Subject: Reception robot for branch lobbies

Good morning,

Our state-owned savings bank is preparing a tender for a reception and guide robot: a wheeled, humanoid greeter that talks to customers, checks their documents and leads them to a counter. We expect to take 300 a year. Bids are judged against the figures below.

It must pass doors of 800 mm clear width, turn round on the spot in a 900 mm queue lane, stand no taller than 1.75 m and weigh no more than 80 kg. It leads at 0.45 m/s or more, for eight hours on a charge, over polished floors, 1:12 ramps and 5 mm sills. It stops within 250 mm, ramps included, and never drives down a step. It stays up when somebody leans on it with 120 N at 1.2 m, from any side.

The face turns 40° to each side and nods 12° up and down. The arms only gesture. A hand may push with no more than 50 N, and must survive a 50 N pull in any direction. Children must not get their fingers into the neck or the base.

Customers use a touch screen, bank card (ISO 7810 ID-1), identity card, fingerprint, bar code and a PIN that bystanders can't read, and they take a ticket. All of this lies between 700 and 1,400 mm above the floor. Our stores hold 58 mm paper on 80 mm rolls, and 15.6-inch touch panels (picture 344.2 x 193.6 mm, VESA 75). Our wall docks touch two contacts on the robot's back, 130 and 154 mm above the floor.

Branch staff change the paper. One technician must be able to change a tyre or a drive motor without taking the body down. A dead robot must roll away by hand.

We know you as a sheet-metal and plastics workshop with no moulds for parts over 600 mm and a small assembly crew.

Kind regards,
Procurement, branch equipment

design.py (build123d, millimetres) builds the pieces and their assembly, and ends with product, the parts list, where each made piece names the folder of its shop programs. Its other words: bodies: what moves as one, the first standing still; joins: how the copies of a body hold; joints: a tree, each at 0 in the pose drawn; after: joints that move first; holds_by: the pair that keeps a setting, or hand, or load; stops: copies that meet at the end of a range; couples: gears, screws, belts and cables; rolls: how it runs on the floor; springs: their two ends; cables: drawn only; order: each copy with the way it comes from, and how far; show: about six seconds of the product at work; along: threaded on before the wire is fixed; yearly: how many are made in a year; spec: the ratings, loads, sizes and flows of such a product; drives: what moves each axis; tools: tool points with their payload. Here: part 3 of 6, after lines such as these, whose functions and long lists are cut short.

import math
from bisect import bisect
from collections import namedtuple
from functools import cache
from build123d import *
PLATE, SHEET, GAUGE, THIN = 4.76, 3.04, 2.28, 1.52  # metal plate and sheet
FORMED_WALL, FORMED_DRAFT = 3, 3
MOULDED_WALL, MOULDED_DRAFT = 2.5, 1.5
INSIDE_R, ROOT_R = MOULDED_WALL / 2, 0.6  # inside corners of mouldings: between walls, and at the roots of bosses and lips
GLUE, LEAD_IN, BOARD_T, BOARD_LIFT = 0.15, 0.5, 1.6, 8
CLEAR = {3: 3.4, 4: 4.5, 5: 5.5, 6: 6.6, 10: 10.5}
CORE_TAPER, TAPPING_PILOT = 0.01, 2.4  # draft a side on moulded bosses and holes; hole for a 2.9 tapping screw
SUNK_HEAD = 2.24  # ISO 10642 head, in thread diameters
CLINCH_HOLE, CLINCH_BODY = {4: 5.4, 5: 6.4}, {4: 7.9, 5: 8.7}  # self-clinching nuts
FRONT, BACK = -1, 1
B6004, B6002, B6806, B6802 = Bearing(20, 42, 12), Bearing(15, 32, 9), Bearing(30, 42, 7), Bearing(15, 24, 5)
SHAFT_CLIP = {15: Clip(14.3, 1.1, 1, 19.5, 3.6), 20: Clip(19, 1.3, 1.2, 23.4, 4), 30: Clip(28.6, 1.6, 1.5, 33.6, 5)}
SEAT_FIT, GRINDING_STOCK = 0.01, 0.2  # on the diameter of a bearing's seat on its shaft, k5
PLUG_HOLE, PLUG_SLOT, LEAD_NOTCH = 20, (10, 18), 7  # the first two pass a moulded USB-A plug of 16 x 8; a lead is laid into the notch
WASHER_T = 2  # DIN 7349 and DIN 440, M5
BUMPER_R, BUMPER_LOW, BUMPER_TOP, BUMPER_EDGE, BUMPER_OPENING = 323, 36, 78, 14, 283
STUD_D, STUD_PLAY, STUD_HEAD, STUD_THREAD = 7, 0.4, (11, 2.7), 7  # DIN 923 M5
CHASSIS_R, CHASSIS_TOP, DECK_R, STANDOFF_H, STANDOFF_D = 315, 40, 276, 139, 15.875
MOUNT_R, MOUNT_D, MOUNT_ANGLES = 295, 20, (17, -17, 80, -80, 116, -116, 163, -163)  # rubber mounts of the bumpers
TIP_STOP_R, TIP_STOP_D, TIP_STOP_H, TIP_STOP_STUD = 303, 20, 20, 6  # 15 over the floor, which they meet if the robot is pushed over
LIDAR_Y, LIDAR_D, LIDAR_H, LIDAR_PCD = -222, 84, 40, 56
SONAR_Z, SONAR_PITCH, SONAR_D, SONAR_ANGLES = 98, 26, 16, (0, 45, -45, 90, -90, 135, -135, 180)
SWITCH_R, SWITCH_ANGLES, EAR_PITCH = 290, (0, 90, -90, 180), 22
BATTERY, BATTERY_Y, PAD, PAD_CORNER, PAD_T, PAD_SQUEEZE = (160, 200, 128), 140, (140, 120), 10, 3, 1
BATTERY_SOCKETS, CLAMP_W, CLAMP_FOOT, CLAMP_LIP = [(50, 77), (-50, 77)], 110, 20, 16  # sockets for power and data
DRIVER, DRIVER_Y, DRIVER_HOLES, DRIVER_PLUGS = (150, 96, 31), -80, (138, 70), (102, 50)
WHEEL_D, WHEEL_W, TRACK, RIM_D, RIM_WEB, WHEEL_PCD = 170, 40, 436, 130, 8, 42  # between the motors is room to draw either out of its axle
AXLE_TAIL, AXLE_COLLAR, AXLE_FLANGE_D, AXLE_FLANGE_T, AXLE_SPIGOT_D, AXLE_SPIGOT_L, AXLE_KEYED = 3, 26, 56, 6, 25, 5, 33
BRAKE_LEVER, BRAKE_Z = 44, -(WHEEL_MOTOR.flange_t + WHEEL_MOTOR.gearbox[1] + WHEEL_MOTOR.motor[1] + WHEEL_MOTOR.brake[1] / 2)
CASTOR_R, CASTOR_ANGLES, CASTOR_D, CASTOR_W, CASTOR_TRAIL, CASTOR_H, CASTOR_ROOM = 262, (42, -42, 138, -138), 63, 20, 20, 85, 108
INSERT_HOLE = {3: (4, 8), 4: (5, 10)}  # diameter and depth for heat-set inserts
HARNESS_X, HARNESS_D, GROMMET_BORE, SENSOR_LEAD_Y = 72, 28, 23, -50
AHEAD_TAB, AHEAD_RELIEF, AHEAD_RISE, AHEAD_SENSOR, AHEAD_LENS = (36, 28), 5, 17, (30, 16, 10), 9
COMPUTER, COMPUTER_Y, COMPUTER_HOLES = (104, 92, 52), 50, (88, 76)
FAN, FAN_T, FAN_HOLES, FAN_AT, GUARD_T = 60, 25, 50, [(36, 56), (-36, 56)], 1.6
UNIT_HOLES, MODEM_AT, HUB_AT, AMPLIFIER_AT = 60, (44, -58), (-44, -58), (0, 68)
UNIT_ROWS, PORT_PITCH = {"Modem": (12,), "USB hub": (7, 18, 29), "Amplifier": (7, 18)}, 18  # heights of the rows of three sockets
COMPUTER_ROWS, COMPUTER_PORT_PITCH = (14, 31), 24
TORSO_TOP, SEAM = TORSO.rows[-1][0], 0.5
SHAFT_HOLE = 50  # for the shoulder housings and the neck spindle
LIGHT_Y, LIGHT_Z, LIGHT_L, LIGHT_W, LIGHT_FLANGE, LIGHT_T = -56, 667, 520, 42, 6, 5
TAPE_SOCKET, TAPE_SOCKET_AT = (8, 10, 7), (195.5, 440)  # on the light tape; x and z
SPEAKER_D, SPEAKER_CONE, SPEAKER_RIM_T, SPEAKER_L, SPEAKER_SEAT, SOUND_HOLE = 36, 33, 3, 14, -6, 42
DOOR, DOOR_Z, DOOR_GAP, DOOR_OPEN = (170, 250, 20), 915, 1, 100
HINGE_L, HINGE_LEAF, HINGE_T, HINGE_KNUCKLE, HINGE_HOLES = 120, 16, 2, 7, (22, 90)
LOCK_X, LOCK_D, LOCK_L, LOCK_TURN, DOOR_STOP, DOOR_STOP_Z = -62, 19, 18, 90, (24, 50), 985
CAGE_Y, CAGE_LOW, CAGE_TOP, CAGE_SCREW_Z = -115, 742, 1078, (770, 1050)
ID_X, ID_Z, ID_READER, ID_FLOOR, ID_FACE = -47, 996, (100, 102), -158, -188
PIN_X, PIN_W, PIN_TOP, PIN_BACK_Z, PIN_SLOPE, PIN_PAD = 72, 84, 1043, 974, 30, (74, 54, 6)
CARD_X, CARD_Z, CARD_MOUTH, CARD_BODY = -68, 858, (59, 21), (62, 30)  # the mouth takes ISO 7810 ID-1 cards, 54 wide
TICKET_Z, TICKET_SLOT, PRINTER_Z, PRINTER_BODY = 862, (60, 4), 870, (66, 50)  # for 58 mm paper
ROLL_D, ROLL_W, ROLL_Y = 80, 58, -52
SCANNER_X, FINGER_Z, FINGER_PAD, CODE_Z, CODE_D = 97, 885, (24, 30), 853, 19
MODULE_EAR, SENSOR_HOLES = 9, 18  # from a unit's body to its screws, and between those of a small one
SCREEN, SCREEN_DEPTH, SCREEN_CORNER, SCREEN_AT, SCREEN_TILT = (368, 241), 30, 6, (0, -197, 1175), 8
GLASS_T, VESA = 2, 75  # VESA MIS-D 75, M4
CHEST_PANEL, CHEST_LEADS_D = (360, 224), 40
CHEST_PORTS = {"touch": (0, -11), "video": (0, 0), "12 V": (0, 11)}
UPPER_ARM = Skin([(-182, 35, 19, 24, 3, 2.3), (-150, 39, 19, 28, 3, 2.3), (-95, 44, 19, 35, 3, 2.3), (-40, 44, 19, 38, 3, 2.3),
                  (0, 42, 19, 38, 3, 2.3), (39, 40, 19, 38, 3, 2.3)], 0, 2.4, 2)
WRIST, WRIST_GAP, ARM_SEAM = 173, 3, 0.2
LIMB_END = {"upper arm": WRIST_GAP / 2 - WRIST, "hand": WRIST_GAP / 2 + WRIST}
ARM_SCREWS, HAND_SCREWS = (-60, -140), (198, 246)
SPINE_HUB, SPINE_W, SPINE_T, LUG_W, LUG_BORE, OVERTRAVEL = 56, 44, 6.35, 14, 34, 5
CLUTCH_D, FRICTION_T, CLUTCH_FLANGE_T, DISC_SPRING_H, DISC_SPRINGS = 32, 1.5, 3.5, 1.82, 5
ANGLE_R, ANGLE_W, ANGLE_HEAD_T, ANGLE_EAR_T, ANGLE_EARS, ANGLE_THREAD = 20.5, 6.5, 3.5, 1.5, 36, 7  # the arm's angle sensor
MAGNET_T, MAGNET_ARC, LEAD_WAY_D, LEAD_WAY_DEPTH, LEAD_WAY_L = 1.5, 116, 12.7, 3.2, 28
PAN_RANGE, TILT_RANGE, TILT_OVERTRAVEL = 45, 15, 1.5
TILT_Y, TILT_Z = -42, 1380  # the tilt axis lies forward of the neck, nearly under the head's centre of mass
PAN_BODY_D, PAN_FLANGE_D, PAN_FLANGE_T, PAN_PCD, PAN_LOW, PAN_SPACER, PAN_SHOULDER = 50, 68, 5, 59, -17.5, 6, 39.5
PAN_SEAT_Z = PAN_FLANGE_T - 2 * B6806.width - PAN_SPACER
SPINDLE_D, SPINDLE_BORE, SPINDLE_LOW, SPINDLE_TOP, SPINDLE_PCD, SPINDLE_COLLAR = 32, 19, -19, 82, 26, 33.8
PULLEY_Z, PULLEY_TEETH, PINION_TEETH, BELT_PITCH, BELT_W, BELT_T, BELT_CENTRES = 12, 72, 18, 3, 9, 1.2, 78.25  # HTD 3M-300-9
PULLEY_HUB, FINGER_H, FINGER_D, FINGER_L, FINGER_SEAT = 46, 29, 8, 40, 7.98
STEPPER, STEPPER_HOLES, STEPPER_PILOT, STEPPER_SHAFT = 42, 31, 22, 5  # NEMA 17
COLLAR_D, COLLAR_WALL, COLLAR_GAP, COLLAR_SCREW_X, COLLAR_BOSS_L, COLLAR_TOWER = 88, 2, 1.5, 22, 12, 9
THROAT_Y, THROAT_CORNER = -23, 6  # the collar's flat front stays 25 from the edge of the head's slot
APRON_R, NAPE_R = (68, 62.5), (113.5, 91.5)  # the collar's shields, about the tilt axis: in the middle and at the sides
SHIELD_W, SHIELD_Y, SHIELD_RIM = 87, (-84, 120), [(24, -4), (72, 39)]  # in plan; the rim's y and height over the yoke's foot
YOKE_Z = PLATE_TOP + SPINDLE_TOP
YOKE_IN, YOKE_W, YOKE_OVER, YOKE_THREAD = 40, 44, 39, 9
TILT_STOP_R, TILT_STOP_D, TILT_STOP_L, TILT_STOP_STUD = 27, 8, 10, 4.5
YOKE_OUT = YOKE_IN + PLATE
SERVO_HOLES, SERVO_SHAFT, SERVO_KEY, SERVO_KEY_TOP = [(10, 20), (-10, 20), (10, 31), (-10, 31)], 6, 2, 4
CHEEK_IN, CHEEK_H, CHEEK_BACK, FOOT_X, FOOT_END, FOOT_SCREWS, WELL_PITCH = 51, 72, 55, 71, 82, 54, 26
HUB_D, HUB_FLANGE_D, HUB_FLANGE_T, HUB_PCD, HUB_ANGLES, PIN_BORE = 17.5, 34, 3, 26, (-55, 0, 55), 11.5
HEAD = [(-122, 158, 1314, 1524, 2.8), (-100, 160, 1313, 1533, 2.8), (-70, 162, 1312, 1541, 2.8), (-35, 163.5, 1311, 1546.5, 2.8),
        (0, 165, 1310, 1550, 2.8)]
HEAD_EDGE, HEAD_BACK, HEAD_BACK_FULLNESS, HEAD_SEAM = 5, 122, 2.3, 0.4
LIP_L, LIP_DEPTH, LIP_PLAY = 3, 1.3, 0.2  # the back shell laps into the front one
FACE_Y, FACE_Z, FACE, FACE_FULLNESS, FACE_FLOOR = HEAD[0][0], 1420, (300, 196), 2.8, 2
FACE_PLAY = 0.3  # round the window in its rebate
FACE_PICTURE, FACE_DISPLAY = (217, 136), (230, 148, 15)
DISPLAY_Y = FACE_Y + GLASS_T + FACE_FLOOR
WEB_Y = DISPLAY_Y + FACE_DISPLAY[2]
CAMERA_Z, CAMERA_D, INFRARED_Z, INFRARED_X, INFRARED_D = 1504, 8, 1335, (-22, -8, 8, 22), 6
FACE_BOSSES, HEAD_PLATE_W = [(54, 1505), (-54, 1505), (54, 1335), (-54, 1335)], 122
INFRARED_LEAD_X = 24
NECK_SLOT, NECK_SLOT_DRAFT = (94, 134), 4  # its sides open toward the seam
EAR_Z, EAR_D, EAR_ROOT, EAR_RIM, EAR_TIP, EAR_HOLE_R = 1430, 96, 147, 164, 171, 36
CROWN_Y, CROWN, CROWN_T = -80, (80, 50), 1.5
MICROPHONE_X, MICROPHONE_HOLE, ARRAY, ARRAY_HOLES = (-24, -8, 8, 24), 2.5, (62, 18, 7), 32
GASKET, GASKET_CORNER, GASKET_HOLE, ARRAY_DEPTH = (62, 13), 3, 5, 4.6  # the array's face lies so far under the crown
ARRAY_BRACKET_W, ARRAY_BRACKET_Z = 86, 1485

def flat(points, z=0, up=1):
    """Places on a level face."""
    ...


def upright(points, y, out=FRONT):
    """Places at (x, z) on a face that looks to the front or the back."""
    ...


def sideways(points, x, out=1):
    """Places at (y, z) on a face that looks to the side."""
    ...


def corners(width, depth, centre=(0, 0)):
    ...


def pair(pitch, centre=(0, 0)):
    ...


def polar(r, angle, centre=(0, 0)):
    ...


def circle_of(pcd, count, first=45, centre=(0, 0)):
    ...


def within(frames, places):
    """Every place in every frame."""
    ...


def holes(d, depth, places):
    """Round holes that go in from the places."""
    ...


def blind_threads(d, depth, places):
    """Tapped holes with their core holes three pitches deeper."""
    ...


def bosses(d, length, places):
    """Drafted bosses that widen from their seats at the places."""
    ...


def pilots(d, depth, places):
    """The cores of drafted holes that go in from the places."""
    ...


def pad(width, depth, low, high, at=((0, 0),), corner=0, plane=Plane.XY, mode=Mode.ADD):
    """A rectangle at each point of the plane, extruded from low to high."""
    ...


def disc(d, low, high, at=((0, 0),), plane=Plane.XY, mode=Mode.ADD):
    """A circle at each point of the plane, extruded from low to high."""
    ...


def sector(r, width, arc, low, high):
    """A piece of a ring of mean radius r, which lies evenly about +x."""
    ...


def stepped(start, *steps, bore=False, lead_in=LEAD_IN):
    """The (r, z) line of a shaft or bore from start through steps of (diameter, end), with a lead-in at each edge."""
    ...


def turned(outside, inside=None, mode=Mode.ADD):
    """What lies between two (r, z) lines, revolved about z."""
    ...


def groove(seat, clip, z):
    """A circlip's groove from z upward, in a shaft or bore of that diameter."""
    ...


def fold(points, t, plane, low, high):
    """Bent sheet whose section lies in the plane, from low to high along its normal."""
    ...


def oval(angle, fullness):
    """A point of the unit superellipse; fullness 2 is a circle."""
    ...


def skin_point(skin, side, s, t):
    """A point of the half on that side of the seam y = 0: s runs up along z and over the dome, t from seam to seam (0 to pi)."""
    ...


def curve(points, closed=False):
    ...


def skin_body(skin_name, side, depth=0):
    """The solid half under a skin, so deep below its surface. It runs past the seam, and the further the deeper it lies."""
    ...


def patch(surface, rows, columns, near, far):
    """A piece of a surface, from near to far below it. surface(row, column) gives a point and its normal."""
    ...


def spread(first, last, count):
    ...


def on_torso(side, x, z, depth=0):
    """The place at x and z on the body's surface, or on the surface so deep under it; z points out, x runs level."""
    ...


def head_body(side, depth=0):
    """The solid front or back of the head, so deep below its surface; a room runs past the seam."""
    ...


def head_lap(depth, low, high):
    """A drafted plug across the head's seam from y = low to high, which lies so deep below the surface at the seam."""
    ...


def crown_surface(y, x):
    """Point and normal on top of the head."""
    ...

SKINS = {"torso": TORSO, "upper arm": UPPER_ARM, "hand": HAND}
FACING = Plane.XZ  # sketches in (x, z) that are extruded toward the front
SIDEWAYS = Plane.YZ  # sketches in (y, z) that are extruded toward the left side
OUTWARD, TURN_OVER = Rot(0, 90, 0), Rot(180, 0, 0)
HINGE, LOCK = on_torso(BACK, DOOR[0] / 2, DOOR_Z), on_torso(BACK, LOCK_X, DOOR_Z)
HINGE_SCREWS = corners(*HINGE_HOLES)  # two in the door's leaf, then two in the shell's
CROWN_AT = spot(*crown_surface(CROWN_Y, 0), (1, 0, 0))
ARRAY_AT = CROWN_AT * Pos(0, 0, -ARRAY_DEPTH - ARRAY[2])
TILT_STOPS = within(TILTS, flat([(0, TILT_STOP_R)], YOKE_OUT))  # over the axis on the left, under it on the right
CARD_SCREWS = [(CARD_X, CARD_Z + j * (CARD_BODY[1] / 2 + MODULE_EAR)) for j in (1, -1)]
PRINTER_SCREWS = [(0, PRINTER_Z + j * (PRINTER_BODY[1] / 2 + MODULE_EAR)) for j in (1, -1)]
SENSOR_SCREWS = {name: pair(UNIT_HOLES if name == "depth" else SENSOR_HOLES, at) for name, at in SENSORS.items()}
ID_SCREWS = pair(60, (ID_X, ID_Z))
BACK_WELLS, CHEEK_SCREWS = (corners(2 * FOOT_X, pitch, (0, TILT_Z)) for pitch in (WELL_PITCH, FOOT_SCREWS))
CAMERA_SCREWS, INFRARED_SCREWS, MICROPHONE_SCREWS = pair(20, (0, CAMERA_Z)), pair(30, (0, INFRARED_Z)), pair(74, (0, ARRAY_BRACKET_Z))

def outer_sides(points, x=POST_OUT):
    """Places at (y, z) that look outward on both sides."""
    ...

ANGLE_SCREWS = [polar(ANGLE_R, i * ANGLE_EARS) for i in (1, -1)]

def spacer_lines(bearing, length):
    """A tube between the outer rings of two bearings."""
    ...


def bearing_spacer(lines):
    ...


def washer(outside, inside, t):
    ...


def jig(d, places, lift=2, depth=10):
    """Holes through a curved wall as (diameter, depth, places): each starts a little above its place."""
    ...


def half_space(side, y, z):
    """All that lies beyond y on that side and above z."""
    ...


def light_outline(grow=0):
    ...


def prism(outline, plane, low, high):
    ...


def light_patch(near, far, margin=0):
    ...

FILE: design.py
def limb_shell(name, side, screws):
    """Half of an upper arm or hand. The inner half (side FRONT) has the screws' wells, the outer one their bosses."""
    skin, end, seats = SKINS[name], LIMB_END[name], upright([(0, z) for z in screws], side * SPINE_T / 2, side)
    with BuildPart() as shell:
        add(skin_body(name, side) & half_space(side, ARM_SEAM, end - 10))
        split(bisect_by=Plane((0, 0, end), z_dir=(0, -side * math.tan(math.radians(skin.draft)), 1)))
        add(skin_body(name, side, MOULDED_WALL) - bosses(12 if side == FRONT else 9, 45, seats), mode=Mode.SUBTRACT)
        if side == FRONT:
            add(bosses(7.8, 30, [seat * Pos(0, 0, MOULDED_WALL) for seat in seats]), mode=Mode.SUBTRACT)
            holes(CLEAR[4], MOULDED_WALL, [seat * TURN_OVER for seat in seats])
        else:
            for seat, z in zip(seats, screws):  # tapered for an insert, and cored out to the wall
                depth = skin_point(skin, side, z, math.pi / 2).Y - SPINE_T / 2 - MOULDED_WALL
                add(pilots(INSERT_HOLE[4][0], depth, [seat * TURN_OVER]), mode=Mode.SUBTRACT)
        if side == FRONT and skin is UPPER_ARM:
            add(bosses(SHAFT_HOLE, 30, upright([(0, 0)], 0)), mode=Mode.SUBTRACT)
    return shell.part


def make_inner_arm_shell():
    return limb_shell("upper arm", FRONT, ARM_SCREWS)


def make_outer_arm_shell():
    return limb_shell("upper arm", BACK, ARM_SCREWS)


def make_inner_hand_shell():
    return limb_shell("hand", FRONT, HAND_SCREWS)


def make_outer_hand_shell():
    return limb_shell("hand", BACK, HAND_SCREWS)


# ======================================================================== Neck

PAN_OUTSIDE = stepped(PAN_LOW, (PAN_BODY_D, 0), (PAN_FLANGE_D, PAN_FLANGE_T))
PAN_INSIDE = stepped(PAN_LOW, (PAN_SHOULDER, PAN_SEAT_Z), (B6806.outside, PAN_FLANGE_T), bore=True, lead_in=0.3)


def make_pan_housing():
    with BuildPart() as housing:
        turned(PAN_OUTSIDE, PAN_INSIDE)
        holes(CLEAR[4], PAN_FLANGE_T, flat(circle_of(PAN_PCD, 4), PAN_FLANGE_T))
    return housing.part


def make_pan_retainer():
    """Holds the bearings' outer rings in the housing."""
    with BuildPart() as ring:
        add(washer(PAN_FLANGE_D + 2, PAN_SHOULDER, GAUGE))
        holes(CLEAR[4], GAUGE, flat(circle_of(PAN_PCD, 4), GAUGE))
    return ring.part


SPINDLE_OUTSIDE = stepped(SPINDLE_LOW, (B6806.bore + SEAT_FIT, PAN_FLANGE_T), (SPINDLE_COLLAR, PULLEY_Z), (SPINDLE_D - 0.03, SPINDLE_TOP))
SPINDLE_INSIDE = stepped(SPINDLE_LOW, (SPINDLE_BORE, SPINDLE_TOP), bore=True)
SPINDLE_GROOVE = (B6806.bore, SHAFT_CLIP[30], PAN_SEAT_Z - SHAFT_CLIP[30].width)


def make_pan_spindle():
    """Hollow for the head's cables; the stop finger pins the pulley to it."""
    with BuildPart() as spindle:
        turned(SPINDLE_OUTSIDE, SPINDLE_INSIDE)
        groove(*SPINDLE_GROOVE)
        blind_threads(3, YOKE_THREAD, flat(circle_of(SPINDLE_PCD, 4), SPINDLE_TOP))
        holes(FINGER_SEAT, SPINDLE_D / 2, upright([(0, FINGER_H)], -SPINDLE_D / 2))
    return spindle.part


def make_pan_spacer():
    return bearing_spacer(spacer_lines(B6806, PAN_SPACER))


COLLAR_LOW = TORSO_TOP + COLLAR_GAP - YOKE_Z


def shield(radii, depth):
    """A barrel about the tilt axis, so deep under its surface."""
    middle, side, half = radii[0] - depth, radii[1] - depth, COLLAR_D / 2
    crown = (half ** 2 + (middle - side) ** 2) / (2 * (middle - side)) - depth
    with BuildPart() as barrel:
        with BuildSketch():
            with BuildLine():
                sweep = math.degrees(math.asin((half + COLLAR_WALL) / crown))
                arc = CenterArc((0, middle - crown), crown, 90 - sweep, 2 * sweep)
                Polyline(arc @ 0, (half + COLLAR_WALL, 0), (-half - COLLAR_WALL, 0), arc @ 1)
            make_face()
        revolve(axis=Axis.X)
    return Pos(0, TILT_Y, TILT_Z - YOKE_Z) * barrel.part


def collar_body(depth=0, radius=0):
    """The neck with its two shields as a solid that runs past the rim, or the room so deep under its faces, with corners of that radius."""
    floor, height = Plane.XY.offset(COLLAR_LOW + depth), SHIELD_RIM[1][1] + 1 - COLLAR_LOW
    with BuildPart() as bowl:
        with BuildSketch(floor) as neck:
            Circle(COLLAR_D / 2 - depth)
            split(bisect_by=FACING.offset(-THROAT_Y - depth), keep=Keep.BOTTOM)
            fillet(neck.vertices().group_by(Axis.Y)[0], THROAT_CORNER - depth)
        extrude(amount=height, taper=-MOULDED_DRAFT)
        if radius:
            fillet(bowl.faces().sort_by(Axis.Z)[0].edges(), radius)
        add(shield(NAPE_R, depth).split(FACING, Keep.BOTTOM).split(floor.offset(0.75 * radius)))
        add(shield(APRON_R, depth))
        with BuildSketch(floor):
            with Locations((0, sum(SHIELD_Y) / 2)):
                SlotOverall(SHIELD_Y[1] - SHIELD_Y[0] - 2 * depth, SHIELD_W - 2 * depth, rotation=90)
        extrude(amount=height, taper=-1, mode=Mode.INTERSECT)
        if radius:
            fillet(bowl.edges(Select.NEW).filter_by(GeomType.BSPLINE).filter_by_position(Axis.Z, COLLAR_LOW / 2, SHIELD_RIM[1][1]), radius)
    return bowl.part


def over_collar():
    """All that lies above the collar's rim."""
    (_, low), (_, high), far = *SHIELD_RIM, 2 * COLLAR_D
    with BuildPart() as room:
        with BuildSketch(SIDEWAYS):
            Polygon((-far, low), *SHIELD_RIM, (far, high), (far, far), (-far, far), align=None)
        extrude(amount=far, both=True)
    return room.part


def collar_towers(depth=0):
    """They carry the screws' bosses, and are cored from below."""
    return pilots(COLLAR_TOWER - 2 * depth, -COLLAR_LOW - COLLAR_BOSS_L - depth, flat(pair(2 * COLLAR_SCREW_X), COLLAR_LOW, -1))

def make_neck_collar():
    """A bowl that hangs under the yoke, at z = 0, and turns with it. Its apron and nape are curved about the tilt axis, so that they
    fill the head's slot at every tilt and no finger gets in."""
    with BuildPart() as collar:
        add(collar_body())
        fillet(collar.faces().filter_by(GeomType.REVOLUTION).edges().sort_by_distance((0, THROAT_Y, COLLAR_LOW))[0], COLLAR_WALL / 2)
        add([collar_body(COLLAR_WALL, COLLAR_WALL / 2), over_collar()], mode=Mode.SUBTRACT)
        add([collar_towers(), pilots(5.8, COLLAR_BOSS_L, flat(pair(2 * COLLAR_SCREW_X), -COLLAR_BOSS_L, -1))])
        roots = [(x, y, z) for x, y in pair(2 * COLLAR_SCREW_X) for z in (COLLAR_LOW + COLLAR_WALL, -COLLAR_BOSS_L)]
        fillet([collar.edges().filter_by(GeomType.CIRCLE).sort_by_distance(root)[0] for root in roots], ROOT_R)
        add(collar_towers(COLLAR_WALL), mode=Mode.SUBTRACT)
        holes(SPINDLE_D + 0.5, COLLAR_WALL, flat([(0, 0)], COLLAR_LOW, -1))
        add(pilots(TAPPING_PILOT, COLLAR_BOSS_L, flat(pair(2 * COLLAR_SCREW_X))), mode=Mode.SUBTRACT)
    return collar.part


TILT_SEAT = B6802.outside - 0.01  # a press fit


def make_yoke():
    """Its arms reach forward from the spindle to the tilt axis."""
    axis, back = TILT_Z - YOKE_Z, YOKE_W / 2
    top = axis + YOKE_OVER
    with BuildPart() as yoke:
        fold([(-YOKE_OUT, top), (-YOKE_OUT, 0), (YOKE_OUT, 0), (YOKE_OUT, top)], PLATE, FACING, -back, back - TILT_Y)
        with BuildSketch(SIDEWAYS):
            Polygon((TILT_Y + back, top), (back, axis - 15), (back, top), align=None)
        extrude(amount=YOKE_OUT, both=True, mode=Mode.SUBTRACT)
        fillet(yoke.edges().filter_by(Axis.X).group_by(Axis.Z)[-1], 5)
        holes(SPINDLE_BORE, PLATE, flat([(0, 0)], PLATE))
        holes(CLEAR[3], PLATE, flat(circle_of(SPINDLE_PCD, 4) + pair(2 * COLLAR_SCREW_X), PLATE))
        holes(CLEAR[3], PLATE, sideways([(TILT_Y + y, axis + z) for y, z in SERVO_HOLES], YOKE_OUT))
        holes(TILT_SEAT, PLATE, outer_sides([(TILT_Y, axis)], YOKE_OUT))
        holes(5, PLATE, [Pos(0, 0, -YOKE_Z) * place for place in TILT_STOPS])
    return yoke.part


HUB_FACE = CHEEK_IN + SHEET
HUB_OUTSIDE = stepped(YOKE_IN + 0.5, (B6802.bore - 0.02, YOKE_OUT + 1), (HUB_D, HUB_FACE), (HUB_FLANGE_D, HUB_FACE + HUB_FLANGE_T), lead_in=0.3)
HUB_HOLES = [polar(HUB_PCD / 2, angle) for angle in HUB_ANGLES]


def hub_inside(bore):
    return stepped(HUB_OUTSIDE[0][1], (bore, HUB_OUTSIDE[-1][1]), bore=True, lead_in=0.3)


def trunnion(bore):
    """Screwed to a cheek of the head; it runs in a bearing of the yoke. z = 0 is the head's middle."""
    with BuildPart() as hub:
        turned(HUB_OUTSIDE, hub_inside(bore))
        holes(CLEAR[3], HUB_FLANGE_T, flat(HUB_HOLES, HUB_FACE + HUB_FLANGE_T))
    return hub.part


def make_tilt_hub():
    with BuildPart() as hub:
        add(trunnion(SERVO_SHAFT))
        pad(SERVO_KEY_TOP, SERVO_KEY, YOKE_IN, HUB_FACE + HUB_FLANGE_T, [(SERVO_KEY_TOP / 2, 0)], mode=Mode.SUBTRACT)
    return hub.part


def make_tilt_pin():
    return trunnion(PIN_BORE)


# ======================================================================== Head

def make_head_plate():
    """Carries display, cameras, microphones and the front shell."""
    with BuildPart() as plate:
        with BuildSketch(FACING.offset(-WEB_Y - SHEET)) as outline:
            with Locations((0, FACE_Z)):
                Rectangle(HEAD_PLATE_W, FACE[1] - 8)
            with Locations((0, TILT_Z)):
                Rectangle(2 * FOOT_END, CHEEK_H)
            fillet(outline.vertices(), 4)
            with Locations((0, CAMERA_Z + LEAD_NOTCH), (INFRARED_LEAD_X, INFRARED_Z - LEAD_NOTCH)):  # for the cameras' leads
                SlotCenterToCenter(2 * LEAD_NOTCH, LEAD_NOTCH, rotation=90, mode=Mode.SUBTRACT)
        extrude(amount=SHEET)
        holes(CLEAR[4], SHEET, upright(corners(VESA, VESA, (0, FACE_Z)), WEB_Y))
        holes(CLEAR[3], SHEET, upright(FACE_BOSSES + CAMERA_SCREWS + INFRARED_SCREWS, WEB_Y))
        holes(3, SHEET, upright(CHEEK_SCREWS + MICROPHONE_SCREWS, WEB_Y))
        pad(58, 32, -WEB_Y - SHEET, -WEB_Y, [(0, FACE_Z)], 5, FACING, Mode.SUBTRACT)  # for the display's sockets
    return plate.part


def make_head_cheek():
    """A channel on the tilt axis z, with x to the back: its front foot takes the head plate, its rear foot the back shell."""
    front, back, play = WEB_Y + SHEET - TILT_Y, CHEEK_BACK - TILT_Y, 0.4
    swing = TILT_RANGE + TILT_OVERTRAVEL - math.degrees(play / TILT_STOP_R)

    def on_foot(x, out, pitch):
        return sideways(pair(pitch, (0, FOOT_X)), x, out)

    with BuildPart() as cheek:
        fold([(front, FOOT_END), (front, CHEEK_IN), (back, CHEEK_IN), (back, FOOT_END)], SHEET, FACING, -CHEEK_H / 2, CHEEK_H / 2)
        holes(HUB_D + 0.2, SHEET, flat([(0, 0)], HUB_FACE))
        holes(3, SHEET, flat(HUB_HOLES, HUB_FACE))
        holes(CLEAR[3], SHEET, on_foot(front, -1, FOOT_SCREWS))
        holes(8, SHEET, on_foot(back, 1, FOOT_SCREWS))  # lets a driver through to the front screws
        holes(3, SHEET, on_foot(back, 1, WELL_PITCH))
        with BuildSketch(Plane.XY.offset(CHEEK_IN)):  # for the stop pin
            SlotArc(Edge.make_circle(TILT_STOP_R, start_angle=90 - swing, end_angle=90 + swing), TILT_STOP_D + 2 * play)
        extrude(amount=SHEET, mode=Mode.SUBTRACT)
    return cheek.part


def face_outline(grow=0):
    """The face window, in (x, z), as sixteen arcs."""
    ring = [Vector((FACE[0] / 2 + grow) * u, FACE_Z + (FACE[1] / 2 + grow) * v)
            for u, v in (oval(k * math.pi / 16, FACE_FULLNESS) for k in range(32))]
    return Face(Wire([Edge.make_three_point_arc(ring[k], ring[k + 1], ring[(k + 2) % 32]) for k in range(0, 32, 2)]))


def face_openings(grow=0):
    """For the display's picture and the lenses."""
    with BuildSketch() as openings:
        with Locations((0, FACE_Z)):
            RectangleRounded(FACE_PICTURE[0] + 2 * grow, FACE_PICTURE[1] + 2 * grow, 1 + grow)
        with Locations((0, CAMERA_Z)):
            Circle(CAMERA_D / 2 + grow)
        with Locations(*((x, INFRARED_Z) for x in INFRARED_X)):
            Circle(INFRARED_D / 2 + grow)
    return openings.faces()


def head_notches():
    """The slot for the neck and the seats of the ear pods; each lies half in either shell."""
    x, y = polar(NECK_SLOT[0] / 2, NECK_SLOT_DRAFT, (0, (NECK_SLOT[1] - NECK_SLOT[0]) / 2))
    with BuildPart() as notches:
        with BuildSketch(Plane.XY.offset(HEAD[-1][2] - 40)):
            with BuildLine():
                for j in (FRONT, BACK):
                    ThreePointArc((x, j * y), (0, j * NECK_SLOT[1] / 2), (-x, j * y))
                for i in (1, -1):
                    Polyline((i * x, y), (i * (x + y * math.tan(math.radians(NECK_SLOT_DRAFT))), 0), (i * x, -y))
            make_face()
        extrude(amount=78)
        for i in (1, -1):
            disc(EAR_D, *sorted((i * (EAR_ROOT - 12), i * (EAR_TIP + 40))), [(0, EAR_Z)], SIDEWAYS)
    return notches.part


def eased(room, side, r):
    """The room with the edge of its front or back face rounded."""
    return room.fillet(r, room.faces().filter_by(GeomType.PLANE).sort_by(Axis.Y)[0 if side == FRONT else -1].edges())


def head_room(hollow, posts):
    """The hollow of a head shell round its bosses."""
    with BuildPart() as room:
        add(hollow)
        add(posts, mode=Mode.SUBTRACT)
        fillet(room.edges(Select.NEW).filter_by(GeomType.LINE, reverse=True), ROOT_R)
    return room.part


@cache
def head_front_moulding():
    rebate = Face(Wire([curve(face_outline(FACE_PLAY).outer_wire().positions(spread(0, 1, 97)[:-1]), closed=True)]))
    with BuildPart() as shell:
        add(head_body(FRONT))
        add(head_room(eased(head_body(FRONT, MOULDED_WALL), FRONT, INSIDE_R), bosses(6, 17, upright(FACE_BOSSES, WEB_Y))), mode=Mode.SUBTRACT)
        add(eased(head_lap(LIP_DEPTH - LIP_PLAY, -LIP_L - HEAD_SEAM, 1), FRONT, ROOT_R), mode=Mode.SUBTRACT)
        add(eased(prism(rebate, FACING, -FACE_Y - GLASS_T, -FACE_Y), BACK, FACE_PLAY), mode=Mode.SUBTRACT)
        add([prism(opening, FACING, -DISPLAY_Y - 1, -FACE_Y) for opening in face_openings(0.5)], mode=Mode.SUBTRACT)
        add(pilots(TAPPING_PILOT, FACE_DISPLAY[2] - 1, upright(FACE_BOSSES, WEB_Y, BACK)), mode=Mode.SUBTRACT)
        add(head_notches(), mode=Mode.SUBTRACT)
    return shell.part


def microphone_holes():
    return jig(MICROPHONE_HOLE, within([CROWN_AT], flat([(x, 0) for x in MICROPHONE_X])), 3, 9)


def make_head_front():
    with BuildPart() as shell:
        add(head_front_moulding())
        holes(*microphone_holes())
    return shell.part


def make_head_back():
    seats = upright(BACK_WELLS, CHEEK_BACK, BACK)
    with BuildPart() as shell:
        add(head_body(BACK))
        add(head_lap(LIP_DEPTH, -LIP_L, 1))
        fillet(shell.edges(Select.NEW).sort_by(SortBy.LENGTH)[-1], ROOT_R)
        add(head_room(head_body(BACK, MOULDED_WALL), bosses(13, HEAD_BACK - CHEEK_BACK, seats)), mode=Mode.SUBTRACT)
        wells = bosses(8.6, HEAD_BACK - CHEEK_BACK, [seat * Pos(0, 0, MOULDED_WALL) for seat in seats])
        add([eased(well, FRONT, ROOT_R) for well in wells.solids()], mode=Mode.SUBTRACT)
        holes(CLEAR[3], MOULDED_WALL, upright(BACK_WELLS, CHEEK_BACK))
        add(head_notches(), mode=Mode.SUBTRACT)
    return shell.part


def make_face_window():
    with BuildPart() as window:
        with BuildSketch():
            add(face_outline())
            add(face_openings(), mode=Mode.SUBTRACT)
        extrude(amount=GLASS_T)
    return window.part


def ear_body(depth=0):
    """A drum with a domed lid, or the room so deep under its faces; z = 0 is its open end."""
    r, rim, tip = EAR_D / 2 - depth, EAR_RIM - EAR_ROOT - depth, EAR_TIP - EAR_ROOT - depth
    with BuildPart() as drum:
        with BuildSketch(Plane.XZ) as section:
            with BuildLine():
                Polyline((0, tip), (0, 0), (r, 0), (r - 0.25, rim))
                TangentArc((0, tip), (r - 0.25, rim), tangent=(1, 0))
            make_face()
            fillet(section.vertices().sort_by_distance((r, rim, 0))[0], 4 - depth)
        revolve(axis=Axis.Z)
    return drum.part


def make_ear_pod():
    with BuildPart() as pod:
        add(ear_body())
        add(ear_body(MOULDED_WALL), mode=Mode.SUBTRACT)
        holes(3, EAR_TIP - EAR_ROOT, flat(circle_of(2 * EAR_HOLE_R, 8, 22.5), EAR_TIP - EAR_ROOT))
    return pod.part


def make_microphone_bracket():
    """Stands on the head plate and holds the array against the crown."""
    back, end, way = WEB_Y + SHEET, (ARRAY_AT * Pos(0, ARRAY[1] / 2, 0)).position, Plane(ARRAY_AT).y_dir
    knee = end + way * ((back - end.Y) / way.Y)
    with BuildPart() as bracket:
        fold([(end.Y, end.Z), (back, knee.Z), (back, ARRAY_BRACKET_Z - 7)], THIN, SIDEWAYS, -ARRAY_BRACKET_W / 2, ARRAY_BRACKET_W / 2)
        pad(32, 12, -back - THIN, -back, [(0, CAMERA_Z)], 3, FACING, Mode.SUBTRACT)  # for the camera's screws and lead
        holes(CLEAR[3], THIN, upright(MICROPHONE_SCREWS, back) + within([ARRAY_AT], flat(pair(ARRAY_HOLES))))
    return bracket.part


def make_microphone_gasket():
    """Seals each microphone to its own hole in the crown, which squeezes it by a third."""
    with BuildPart() as foam:
        pad(*GASKET, 0, PAD_T, corner=GASKET_CORNER)
        holes(GASKET_HOLE, PAD_T, flat([(x, 0) for x in MICROPHONE_X], PAD_T))
    return foam.part


def make_microphone_cover():
    with BuildPart() as cover:
        add(CROWN_AT.inverse() * patch(crown_surface, spread(CROWN_Y - 32, CROWN_Y + 32, 9), spread(-48, 48, 9), -CROWN_T - GLUE, -GLUE))
        with BuildSketch(Plane.XY.offset(5)):
            Ellipse(CROWN[0] / 2, CROWN[1] / 2)
            with Locations(*((x, 0) for x in MICROPHONE_X)):
                Circle(MICROPHONE_HOLE / 2, mode=Mode.SUBTRACT)
        extrude(amount=-20, mode=Mode.INTERSECT)
    return cover.part


# ======================================================================== Bought parts, to their catalogue sizes

BUTTON, SOCKET_CAP, SUNK, SET_SCREW, TAPPING = "ISO7380", "ISO4762", "ISO10642", "ISO4026", "TAPPING"
HEADS = {BUTTON: {3: (5.7, 1.65), 4: (7.6, 2.2), 5: (9.5, 2.75), 6: (10.5, 3.3)}, SOCKET_CAP: {3: (5.5, 3), 4: (7, 4), 5: (8.5, 5), 6: (10, 6)},
         TAPPING: {2.9: (5.5, 2.4)}}
LIDAR_BASE, UNIT = flat(circle_of(LIDAR_PCD, 4), 0, -1), flat(pair(UNIT_HOLES), 0, -1)
CAGE_BACK = CAGE_Y + GAUGE
TAPPED = {  # thread, depth and places of the tapped holes in bought units
    "Rubber mount": (5, 10, flat([(0, 0)], 0, -1) + flat([(0, 0)], BUMPER_TOP - FORMED_WALL - CHASSIS_TOP)),
    "Board spacer": (3, 6, flat([(0, 0)], BOARD_LIFT)),
    "Laser scanner": (3, 7, LIDAR_BASE),
    "Look-ahead sensor": (3, 6, flat(pair(EAR_PITCH))),
    "Slot nut": (5, 5.2, flat([(0, 0)], -0.6)),
    "Computer": (3, 7, flat(corners(*COMPUTER_HOLES), 0, -1)),
    "Modem": (3, 7, UNIT), "USB hub": (3, 7, UNIT), "Amplifier": (3, 7, UNIT),
    "Identity reader": (3, 7, upright(ID_SCREWS, ID_FLOOR, BACK)),
    "PIN pad": (3, 4.5, flat(pair(50), 0, -1)),
    "Card reader": (3, 7, upright(CARD_SCREWS, CAGE_BACK)),
    "Printer": (3, 7, upright(PRINTER_SCREWS, CAGE_BACK)),
    "Code scanner": (3, 7, upright(SENSOR_SCREWS["code"], CAGE_Y, BACK)),
    "Fingerprint reader": (3, 7, upright(SENSOR_SCREWS["finger"], CAGE_Y, BACK)),
    "Presence camera": (3, 7, upright(SENSOR_SCREWS["eye"], CAGE_Y, BACK)),
    "Depth camera": (3, 7, upright(SENSOR_SCREWS["depth"], CAGE_Y, BACK)),
    "Chest display": (4, 9, flat(corners(VESA, VESA), MOULDED_WALL - SCREEN_DEPTH, -1)),
    "Lock plug": (4, 8, flat([(0, 0)], -LOCK_L - 4, -1)),
    "Pan motor": (3, 4.5, flat(corners(STEPPER_HOLES, STEPPER_HOLES))),
    "Pan pinion": (3, 5, upright([(0, -4)], 7.5, BACK)),
    "Tilt servo": (3, 6.5, flat(SERVO_HOLES, YOKE_IN)),
    "Face display": (4, 6, upright(corners(VESA, VESA, (0, FACE_Z)), WEB_Y, BACK)),
    "Microphone array": (3, 5.5, flat(pair(ARRAY_HOLES), 0, -1)),
    "Face camera": (3, 6, upright(CAMERA_SCREWS, WEB_Y, BACK)),
    "Infrared camera": (3, 6, upright(INFRARED_SCREWS, WEB_Y, BACK)),
}


def hexagon(across, low, high, mode=Mode.ADD):
    with BuildSketch(Plane.XY.offset(low)) as outline:
        RegularPolygon(across / 2, 6, major_radius=False)
    extrude(outline.sketch, high - low, mode=mode)


@cache
def screw(kind, d, length):
    r, tip = d / 2, 0.12 * d
    shank = [(0.1 * d, -length), (r, 0.8 * d - length)] if kind == TAPPING else [(r - tip, -length), (r, tip - length)]
    if kind == SUNK:
        head = [(r, r - SUNK_HEAD * r), (SUNK_HEAD * r, 0)]
    elif kind == SET_SCREW:
        head = [(r, 0)]
    else:
        wide, high = HEADS[kind][d][0] / 2, HEADS[kind][d][1]
        head = [(r, 0), (wide, 0)] + ([(wide, 0.9 * high), (0.9 * wide, high)] if kind == SOCKET_CAP else [(wide, 0.2 * high),
            (0.82 * wide, 0.65 * high), (0.5 * wide, high)])
    with BuildPart() as part:
        turned(shank + head)
        hexagon((0.8 if kind == SOCKET_CAP else 0.5) * d, head[-1][1] - 0.4 * d, head[-1][1], Mode.SUBTRACT)
    return part.part


def tube(outside, inside, low, high, lead_in=0.3):
    with BuildPart() as part:
        turned(stepped(low, (outside, high), lead_in=lead_in), stepped(low, (inside, high), bore=True, lead_in=lead_in))
    return part.part


def inner_ring(bearing):
    return tube(bearing.bore + 0.318 * (bearing.outside - bearing.bore), bearing.bore, 0, bearing.width)


def outer_ring(bearing, flange=0):
    """With the balls and seals."""
    with BuildPart() as ring:
        add(tube(bearing.outside, bearing.bore + 0.318 * (bearing.outside - bearing.bore) + 0.1, 0, bearing.width))
        if flange:
            add(tube(flange, bearing.outside - 2, bearing.width - 1, bearing.width, 0.1))
    return ring.part


def circlip(clip):
    """Open on its +x side, between its lugs."""
    with BuildPart() as ring:
        add(washer(max(clip.groove, clip.rim), min(clip.groove, clip.rim), clip.thickness))
        sector((clip.groove + math.copysign(clip.lug, clip.rim - clip.groove)) / 2, clip.lug, 56, 0, clip.thickness)
        pad(clip.groove, clip.groove / 6, 0, clip.thickness, [(clip.groove / 2, 0)], mode=Mode.SUBTRACT)
    return ring.part


def nut(across, d, height):
    with BuildPart() as part:
        hexagon(across, 0, height)
        disc(d, 0, height, mode=Mode.SUBTRACT)
    return part.part


def lock_nut(across, d, body, height):
    """ISO 10511, with its nylon insert above the hexagon."""
    with BuildPart() as part:
        add(nut(across, d, body))
        turned([(0.47 * across, body), (0.47 * across, height - 0.11 * d), (0.4 * across, height)], [(d / 2, body), (d / 2, height)])
    return part.part


def clinch_nut(d):
    shank, body = CLINCH_HOLE[d] / 2, CLINCH_BODY[d] / 2
    with BuildPart() as part:
        turned([(shank, -0.9), (shank, 0), (body, 0), (body, 2)], [(d / 2, -0.9), (d / 2, 2)])
    return part.part


def make_flange_nut():
    """DIN 6923 M5."""
    with BuildPart() as part:
        add(nut(8, 5, 5))
        add(washer(11.8, 5, 1))
    return part.part


def make_post_washer():
    """DIN 440 R M5. It bridges a T-slot, so that the screw's force goes into the post's solid corners and not into the slot's lips."""
    return washer(18, CLEAR[5], WASHER_T)


def make_slot_nut():
    """z = 0 is the post's face; the slot runs along y."""
    half = [(2.9, -0.6), (2.9, -1.8), (5.2, -1.8), (5.2, -3.3), (2.7, -5.8)]
    with BuildPart() as part:
        with BuildSketch(FACING):
            Polygon(*half, *((-x, z) for x, z in half[::-1]), align=None)
        extrude(amount=6, both=True)
        holes(*TAPPED["Slot nut"])
    return part.part


def make_board_spacer():
    with BuildPart() as spacer:
        hexagon(5.5, 0, BOARD_LIFT)
        disc(3, -4, 0)
        holes(*TAPPED["Board spacer"])
    return spacer.part


def grommet(t, hole=HARNESS_D, bore=GROMMET_BORE):
    with BuildPart() as ring:
        r, lip = hole / 2, hole / 14
        turned([(r + lip / 2, -t - 2), (r + lip, -t), (r, -t), (r, 0), (r + 3, 0), (r + 3, 2)], [(bore / 2, -t - 2), (bore / 2, 2)])
    return ring.part


def cable_bush(hole, wall, length):
    """A collared sleeve that lines a hole from z = 0 down."""
    with BuildPart() as bush:
        r, bore = hole / 2 - 0.05, hole / 2 - wall
        turned([(r - 0.3, -length), (r, 0.5 - length), (r, 0), (r + 0.6, 0), (r + 0.6, 1)], [(bore, -length), (bore, 1)])
    return bush.part


def shaft_room(d, low, high):
    turned([(d / 2 + 2.1, low - 0.1), (d / 2 + 2.1, low + 4.1), (d / 2 + 0.05, low + 4.1), (d / 2 + 0.05, high)], mode=Mode.SUBTRACT)


def gearmotor(m):
    """Flange, gearhead, motor, brake and encoder; the shaft leaves along +z."""
    with BuildPart() as case:
        pad(m.flange, m.flange, -m.flange_t, 0, corner=3)
        disc(m.pilot - 0.04, 0, 2.5)
        z = -m.flange_t
        for d, length in filter(None, (m.gearbox, m.motor, m.brake, m.encoder)):
            turned(stepped(z - length, (d, z), lead_in=1))
            z -= length
        if m.brake:  # its release lever
            pad(BRAKE_LEVER, 6, BRAKE_Z - 2, BRAKE_Z + 2, [(-BRAKE_LEVER / 2, 0)], 2)
        holes(CLEAR[m.screw], m.flange_t, flat(corners(m.holes, m.holes)))
        shaft_room(m.shaft, -20, 2.5)
    return case.part


def keyed_shaft(d, low, high, key, key_top, key_low, key_high):
    with BuildPart() as shaft:
        turned(stepped(low, (d + 4, low + 4), (d - 0.02, high)))
        pad(key, key - 0.02, key_low, key_high, [(key_top - 0.2 - key / 2, 0)])
    return shaft.part


def gearmotor_shaft(m):
    return keyed_shaft(m.shaft, -20, m.shaft_l, m.key, m.key_top, 4.5, 0.65 * m.shaft_l)


def make_wheel_rim():
    r = RIM_D / 2
    with BuildPart() as rim:
        turned([(r, 0), (r, WHEEL_W)], [(AXLE_SPIGOT_D / 2 + 0.5, 0), (AXLE_SPIGOT_D / 2, 0.5), (AXLE_SPIGOT_D / 2, RIM_WEB), (r - 8, RIM_WEB),
                                        (r - 5, WHEEL_W)])
        holes(CLEAR[5], RIM_WEB, flat(circle_of(WHEEL_PCD, 4), RIM_WEB))
        holes(18, RIM_WEB, flat(circle_of(86, 8, 0), RIM_WEB))
    return rim.part


def make_tyre():
    with BuildPart() as tyre:
        turned([(WHEEL_D / 2, 0), (WHEEL_D / 2, WHEEL_W)], [(RIM_D / 2, 0), (RIM_D / 2, WHEEL_W)])
        fillet(tyre.edges().filter_by(GeomType.CIRCLE).group_by(SortBy.RADIUS)[-1], 7)
        for z in (WHEEL_W / 2 - 7, WHEEL_W / 2 + 5):
            turned([(WHEEL_D, z), (WHEEL_D, z + 2)], [(WHEEL_D / 2 - 2, z), (WHEEL_D / 2 - 2, z + 2)], Mode.SUBTRACT)
    return tyre.part


def make_castor_stem():
    with BuildPart() as stem:
        turned([(8, CASTOR_H - 15), (8, CASTOR_H - 12.1), (5, CASTOR_H - 12.1), (5, CASTOR_H - 8), (18, CASTOR_H - 8), (18, CASTOR_H - 2),
                (16, CASTOR_H), (5, CASTOR_H), (5, CASTOR_H + 17)])
    return stem.part


def make_castor_fork():
    top, axle, inside = CASTOR_H - 8, (CASTOR_TRAIL, CASTOR_D / 2), CASTOR_W / 2 + 0.2
    with BuildPart() as fork:
        disc(38, top - 4, top)
        for x in (inside, -inside - 2.5):
            with BuildSketch(SIDEWAYS.offset(x)):
                Polygon((-13, top - 2), (axle[0] - 7, axle[1] - 7), (axle[0] + 7, axle[1] - 7), (axle[0] + 7, axle[1] + 7), (13, top - 2), align=None)
            extrude(amount=2.5)
        disc(6, -inside - 4, inside + 4, [axle], SIDEWAYS)
        holes(10.1, 4, flat([(0, 0)], top))
    return fork.part


def make_castor_wheel():
    with BuildPart() as wheel:
        Cylinder(CASTOR_D / 2, CASTOR_W)
        fillet(wheel.edges().filter_by(GeomType.CIRCLE), 4)
        Hole(3.05)
    return wheel.part


def make_rubber_mount():
    with BuildPart() as mount:
        disc(MOUNT_D, 0, BUMPER_TOP - FORMED_WALL - CHASSIS_TOP)
        holes(*TAPPED["Rubber mount"])
    return mount.part


def make_bumper_switch():
    with BuildPart() as switch:
        pad(30, 18, 0, 10, corner=1)
        disc(4, 9, BUMPER_R - FORMED_WALL - SWITCH_R - 1.5, [(0, 6)], FACING)
        holes(CLEAR[3], 10, flat(pair(EAR_PITCH), 10))
    return switch.part


def make_floor_sensor():
    with BuildPart() as sensor:
        pad(30, 12, 0, 2, corner=3)
        pad(13, 12, 2, 18, corner=1)
        disc(8, -3, 0)
        holes(CLEAR[3], 2, flat(pair(EAR_PITCH), 2))
    return sensor.part


def make_look_ahead_sensor():
    """z = 0 is the back of its tab."""
    with BuildPart() as sensor:
        pad(*AHEAD_SENSOR[:2], -AHEAD_SENSOR[2], 0, corner=2)
        disc(AHEAD_LENS, 0, GAUGE)
        sockets(11, 5, -AHEAD_SENSOR[2], [(0, 0)], Plane.XY)
        holes(*TAPPED["Look-ahead sensor"])
    return sensor.part


def make_tip_stop():
    with BuildPart() as buffer:
        turned(stepped(-TIP_STOP_STUD, (6, 0), (TIP_STOP_D, TIP_STOP_H)))
    return buffer.part


def make_cover_stud():
    """The standard's shoulder is a tenth longer than its name, so the cover slides under the head."""
    top = FORMED_WALL + STUD_HEAD[1]
    with BuildPart() as stud:
        turned(stepped(-STUD_THREAD, (5, 0), (STUD_D, FORMED_WALL), (STUD_HEAD[0], top), lead_in=0.3))
        pad(STUD_HEAD[0], 1.2, top - 1.3, top, mode=Mode.SUBTRACT)
    return stud.part


def sockets(width, height, face, at, plane=FACING):
    """Keyed sockets, sunk into the face that lies so far along the plane's normal."""
    pad(width, height, face - 6, face + 6, at, plane=plane, mode=Mode.SUBTRACT)


def make_battery():
    with BuildPart() as battery:
        pad(*BATTERY[:2], 0, BATTERY[2], corner=5)
        sockets(16, 8, BATTERY[2], BATTERY_SOCKETS, Plane.XY)
    return battery.part


def make_wheel_driver():
    with BuildPart() as driver:
        pad(*DRIVER[:2], 0, 3, corner=3)
        pad(DRIVER[0] - 26, DRIVER[1], 3, DRIVER[2])
        pad(3, DRIVER[1], DRIVER[2] - 5, DRIVER[2], [(x, 0) for x in range(-35, 36, 7)], mode=Mode.SUBTRACT)
        sockets(10, 26, DRIVER[2], corners(*DRIVER_PLUGS), Plane.XY)
        holes(CLEAR[4], 3, flat(corners(*DRIVER_HOLES), 3))
    return driver.part


def make_laser_scanner():
    with BuildPart() as scanner:
        r = LIDAR_D / 2
        turned([(r, 0), (r, 17), (r - 2, 17), (r - 2, 19), (r - 1, 19), (r - 2, LIDAR_H - 3), (r - 5, LIDAR_H)])
        holes(*TAPPED["Laser scanner"])
    return scanner.part


def make_sonar():
    """Two transducers on a board; z = 0 is the shell's surface."""
    with BuildPart() as sonar:
        disc(SONAR_D - 0.2, -12, -0.6, pair(SONAR_PITCH))
        disc(SONAR_D - 3, -1.6, 0, pair(SONAR_PITCH), mode=Mode.SUBTRACT)
        pad(45, 20, -13.6, -12)
        pad(10, 6, -20, -13.6, pair(SONAR_PITCH))  # the bus goes in at one header and out at the other
    return sonar.part


def barrel_sensor(d, length):
    """z = 0 is the shell's surface."""
    with BuildPart() as sensor:
        turned(stepped(-length, (d - 0.2, -0.4)))
    return sensor.part


def panel_part(d, length, *front):
    """A threaded barrel behind the panel, and steps of (diameter, height) in front of it."""
    with BuildPart() as part:
        turned([(d / 2 - 0.5, -length), (d / 2, 0.5 - length), (d / 2, 0), *stepped(0, *front, lead_in=1)])
    return part.part


def make_computer():
    with BuildPart() as computer:
        pad(*COMPUTER[:2], 0, COMPUTER[2], corner=4)
        pad(COMPUTER[0], 4, COMPUTER[2] - 10, COMPUTER[2], [(0, y) for y in range(-35, 36, 7)], mode=Mode.SUBTRACT)
        for face in (1, -1):
            sockets(14, 8, face * COMPUTER[0] / 2, [(k * COMPUTER_PORT_PITCH, z) for k in (-1, 0, 1) for z in COMPUTER_ROWS], SIDEWAYS)
        holes(*TAPPED["Computer"])
    return computer.part


def boxed_unit(name, depth, height, aerials=()):
    with BuildPart() as unit:
        pad(UNIT_HOLES + 20, depth, 0, height, corner=3)
        if aerials:
            disc(9, height, height + 45, aerials)
        sockets(13, 6, -depth / 2, [(k * PORT_PITCH, z) for k in (-1, 0, 1) for z in UNIT_ROWS[name]])
        holes(*TAPPED[name])
    return unit.part


def make_fan():
    with BuildPart() as fan:
        pad(FAN, FAN, 0, FAN_T, corner=4)
        disc(FAN - 3, 0, FAN_T, mode=Mode.SUBTRACT)
        disc(26, 0, FAN_T - 2)
        pad(FAN - 2, 3, 0, 2)
        with PolarLocations(19, 7):
            with Locations(Pos(0, 0, FAN_T / 2) * Rot(50, 0, 0)):
                Box(16, 18, 1.2)
        holes(CLEAR[3], FAN_T, flat(corners(FAN_HOLES, FAN_HOLES), FAN_T))
    return fan.part


def make_fan_guard():
    with BuildPart() as guard:
        with BuildSketch():
            for r in range(FAN // 2, 0, -7):
                Circle(r)
                Circle(r - GUARD_T, mode=Mode.SUBTRACT)
            for angle in (45, -45):
                Rectangle(FAN_HOLES * math.sqrt(2), GUARD_T, rotation=angle)
            with Locations(*corners(FAN_HOLES, FAN_HOLES)):
                Circle(3.5)
                Circle(CLEAR[3] / 2, mode=Mode.SUBTRACT)
        extrude(amount=GUARD_T)
    return guard.part


def make_speaker():
    """z = 0 is the face of its rim."""
    with BuildPart() as speaker:
        turned(stepped(-SPEAKER_L, (SPEAKER_D - 5, -SPEAKER_RIM_T), (SPEAKER_D, 0)), [(0, -SPEAKER_L), (0, -3), (6, -4), (SPEAKER_CONE / 2 - 1, 0)])
    return speaker.part


@cache
def light_tape(side=1):
    with BuildPart() as tape:
        add(light_patch(LIGHT_T + 0.1, LIGHT_T + 2.1) & prism(light_outline(-15), SIDEWAYS, 140, 240))
        x, z = TAPE_SOCKET_AT
        pad(*TAPE_SOCKET[:2], x - TAPE_SOCKET[2], x, [(LIGHT_Y, z)], plane=SIDEWAYS)
        pad(TAPE_SOCKET[0] - 3, TAPE_SOCKET[1] - 3, x - TAPE_SOCKET[2], x - 2, [(LIGHT_Y, z)], plane=SIDEWAYS, mode=Mode.SUBTRACT)
        if side < 0:
            mirror(about=Plane.YZ, mode=Mode.REPLACE)
    return tape.part


HINGE_PLANE = Plane.XZ.shift_origin((0, 0, 4))  # square to the pin


def make_hinge_leaf():
    """On the shell: the end knuckles, the pin, and lugs that stop the door."""
    with BuildPart() as leaf:
        pad(HINGE_LEAF - 4, HINGE_L, 0.05, HINGE_T, [(-HINGE_LEAF / 2 - 2, 0)])
        disc(3, -HINGE_L / 2, HINGE_L / 2, plane=HINGE_PLANE)
        for low, high in ((-HINGE_L / 2, -HINGE_L / 4), (HINGE_L / 4, HINGE_L / 2)):
            disc(HINGE_KNUCKLE, low, high, plane=HINGE_PLANE)
            pad(5, 1.9, low, high, [(-2.5, -2.95)], plane=HINGE_PLANE)
            with BuildSketch(HINGE_PLANE.offset(low)):
                with Locations(Rot(0, 0, DOOR_OPEN) * Pos(4.5, -0.5)):
                    Rectangle(6, 3)
            extrude(amount=high - low)
        holes(CLEAR[3], HINGE_T, flat(HINGE_SCREWS[2:], HINGE_T))
    return leaf.part


def make_door_leaf():
    with BuildPart() as leaf:
        pad(HINGE_LEAF - 4, HINGE_L, 0.05, HINGE_T, [(HINGE_LEAF / 2 + 2, 0)])
        reach = HINGE_L / 4 - 0.2
        disc(HINGE_KNUCKLE, -reach, reach, plane=HINGE_PLANE)
        pad(5, 1.9, -reach, reach, [(2.5, -2.95)], plane=HINGE_PLANE)
        disc(3.1, -reach, reach, plane=HINGE_PLANE, mode=Mode.SUBTRACT)
        holes(CLEAR[3], HINGE_T, flat(HINGE_SCREWS[:2], HINGE_T))
    return leaf.part

def make_lock_barrel():
    with BuildPart() as barrel:
        add(panel_part(LOCK_D, LOCK_L, (LOCK_D + 4, 3)))
        disc(12.1, -LOCK_L, 3, mode=Mode.SUBTRACT)
        disc(15.1, 1, 3, mode=Mode.SUBTRACT)
    return barrel.part


def make_lock_plug():
    with BuildPart() as plug:
        turned([(7.5, -LOCK_L - 2), (7.5, -LOCK_L - 0.1), (6, -LOCK_L - 0.1), (6, 1), (7.5, 1), (7.5, 3)])
        pad(8, 8, -LOCK_L - 4, -LOCK_L - 2)
        pad(1.5, 7, -6, 3, mode=Mode.SUBTRACT)
        holes(*TAPPED["Lock plug"])
    return plug.part


def make_lock_cam():
    """Its lug reaches behind the shell's edge."""
    catch = (LOCK.inverse() * on_torso(BACK, -DOOR[0] / 2 - 8, DOOR_Z, FORMED_WALL + 0.3)).position
    with BuildPart() as cam:
        pad(catch.X + 8, 16, -LOCK_L - 4, -LOCK_L - 2, [(catch.X / 2 - 4, 0)], 2)
        pad(4, 12, -LOCK_L - 2, catch.Z, [(catch.X - 2, 0)])
        pad(8.1, 8.1, -LOCK_L - 4, -LOCK_L - 2, mode=Mode.SUBTRACT)
    return cam.part


def make_identity_reader():
    with BuildPart() as reader:
        pad(*ID_READER, -ID_FLOOR, -ID_FACE, [(ID_X, ID_Z)], 4, FACING)
        chamfer(reader.faces().filter_by(Axis.Y).edges(), 1.5)
        pad(86, 55, -ID_FACE - 0.6, -ID_FACE, [(ID_X, ID_Z)], 3, FACING, Mode.SUBTRACT)  # takes an ID-1 card
        holes(*TAPPED["Identity reader"])
    return reader.part


def make_pin_pad():
    with BuildPart() as keypad:
        pad(*PIN_PAD[:2], 0, PIN_PAD[2], corner=2)
        pad(14, 10, PIN_PAD[2], PIN_PAD[2] + 1.5, [(17 * i, 12.5 * j) for i in spread(-1.5, 1.5, 4) for j in spread(-1.5, 1.5, 4)], 1)
        holes(*TAPPED["PIN pad"])
    return keypad.part


def make_card_reader():
    at = [(CARD_X, CARD_Z)]
    with BuildPart() as reader:
        pad(*CARD_BODY, 82, 174, at, 2, FACING)
        pad(24, CARD_BODY[1] + 2 * MODULE_EAR + 10, -CAGE_BACK - 8, -CAGE_BACK, at, plane=FACING)
        with BuildSketch(FACING.offset(174)):
            with Locations(*at):
                SlotOverall(*CARD_MOUTH)
        extrude(amount=20)
        pad(55, 1.6, 130, 194, at, plane=FACING, mode=Mode.SUBTRACT)
        holes(*TAPPED["Card reader"])
    return reader.part


ROLL_Z = PRINTER_Z + 3


def make_printer():
    floor, back = ROLL_Z - ROLL_D / 2, -ROLL_Y - ROLL_D / 2
    with BuildPart() as printer:
        pad(*PRINTER_BODY, back + ROLL_D + 1, 186, [(0, PRINTER_Z)], 2, FACING)
        pad(30, PRINTER_BODY[1] + 2 * MODULE_EAR + 10, -CAGE_BACK - 8, -CAGE_BACK, [(0, PRINTER_Z)], plane=FACING)
        pad(TICKET_SLOT[0] - 1, 10, 186, 192, [(0, TICKET_Z)], plane=FACING)
        pad(ROLL_W + 0.5, 1, 160, 192, [(0, TICKET_Z)], plane=FACING, mode=Mode.SUBTRACT)
        pad(PRINTER_BODY[0], 40, back - 4, back + ROLL_D + 4, [(0, floor + 17)], plane=FACING)  # the roll's cradle
        pad(ROLL_W + 2, 40, back - 1, back + ROLL_D + 1, [(0, floor + 20)], plane=FACING, mode=Mode.SUBTRACT)
        holes(*TAPPED["Printer"])
    return printer.part


def make_code_scanner():
    with BuildPart() as scanner:
        pad(30, 26, -CAGE_Y, 164, [(SCANNER_X, CODE_Z)], 3, FACING)
        disc(CODE_D, 164, 179, [(SCANNER_X, CODE_Z)], FACING)
        holes(*TAPPED["Code scanner"])
    return scanner.part


def make_fingerprint_reader():
    with BuildPart() as finger:
        pad(30, 34, -CAGE_Y, 164, [(SCANNER_X, FINGER_Z)], 3, FACING)
        pad(*FINGER_PAD, 164, 178, [(SCANNER_X, FINGER_Z)], 6, FACING)
        pad(14, 20, 177, 178, [(SCANNER_X, FINGER_Z)], 4, FACING, Mode.SUBTRACT)
        holes(*TAPPED["Fingerprint reader"])
    return finger.part


def camera(name, size, z, back, front, lens, lenses, tip):
    """A box from y = back to front, with its lenses at those x reaching to y = tip."""
    with BuildPart() as unit:
        pad(*size, -back, -front, [(0, z)], 2, FACING)
        disc(lens, -front, -tip, [(x, z) for x in lenses], FACING)
        disc(lens - 2, -tip - 0.6, -tip, [(x, z) for x in lenses], FACING, Mode.SUBTRACT)
        holes(*TAPPED[name])
    return unit.part


def make_chest_display():
    with BuildPart() as display:
        pad(*CHEST_PANEL, -16, -GLASS_T)
        pad(200, 130, MOULDED_WALL - SCREEN_DEPTH, -16, corner=5)
        sockets(13, 7, MOULDED_WALL - SCREEN_DEPTH, CHEST_PORTS.values(), Plane.XY)
        holes(*TAPPED["Chest display"])
    return display.part


def make_disc_spring():
    """DIN 2093 A 28, pressed from 2.15 to its fitted height: 2000 N. The nuts are set until the arm slips at 10 N m."""
    with BuildPart() as spring:
        turned([(14, 0), (14, 1.5)], [(7.1, DISC_SPRING_H - 1.5), (7.1, DISC_SPRING_H)])
    return spring.part


def make_angle_sensor():
    """Reads the arc magnet on the arm's spine, so that neither a slip nor a loss of power loses the arm's angle."""
    with BuildPart() as sensor:
        sector(ANGLE_R, ANGLE_W, 2 * ANGLE_EARS + 20, 0, ANGLE_EAR_T)
        sector(ANGLE_R, ANGLE_W, 2 * ANGLE_EARS - 24, ANGLE_EAR_T, ANGLE_HEAD_T)
        holes(CLEAR[3], ANGLE_EAR_T, flat(ANGLE_SCREWS, ANGLE_EAR_T))
    return sensor.part


def make_arc_magnet():
    with BuildPart() as magnet:
        sector(ANGLE_R, ANGLE_W, MAGNET_ARC, -MAGNET_T / 2, MAGNET_T / 2)
    return magnet.part


def make_pan_motor():
    with BuildPart() as motor:
        pad(STEPPER, STEPPER, -48, 0)
        chamfer(motor.edges().filter_by(Axis.Z), 4)
        pad(36, 36, -58, -48, corner=4)
        disc(STEPPER_PILOT, 0, 2)
        holes(STEPPER_SHAFT + 0.1, 22, flat([(0, 0)], 2))
        holes(*TAPPED["Pan motor"])
    return motor.part


def make_pan_rotor():
    with BuildPart() as rotor:
        turned(stepped(-20, (STEPPER_SHAFT, 24)))
        pad(STEPPER_SHAFT, 1, 6, 24, [(0, STEPPER_SHAFT / 2)], mode=Mode.SUBTRACT)
    return rotor.part


def pulley_d(teeth):
    return teeth * BELT_PITCH / math.pi - 0.76
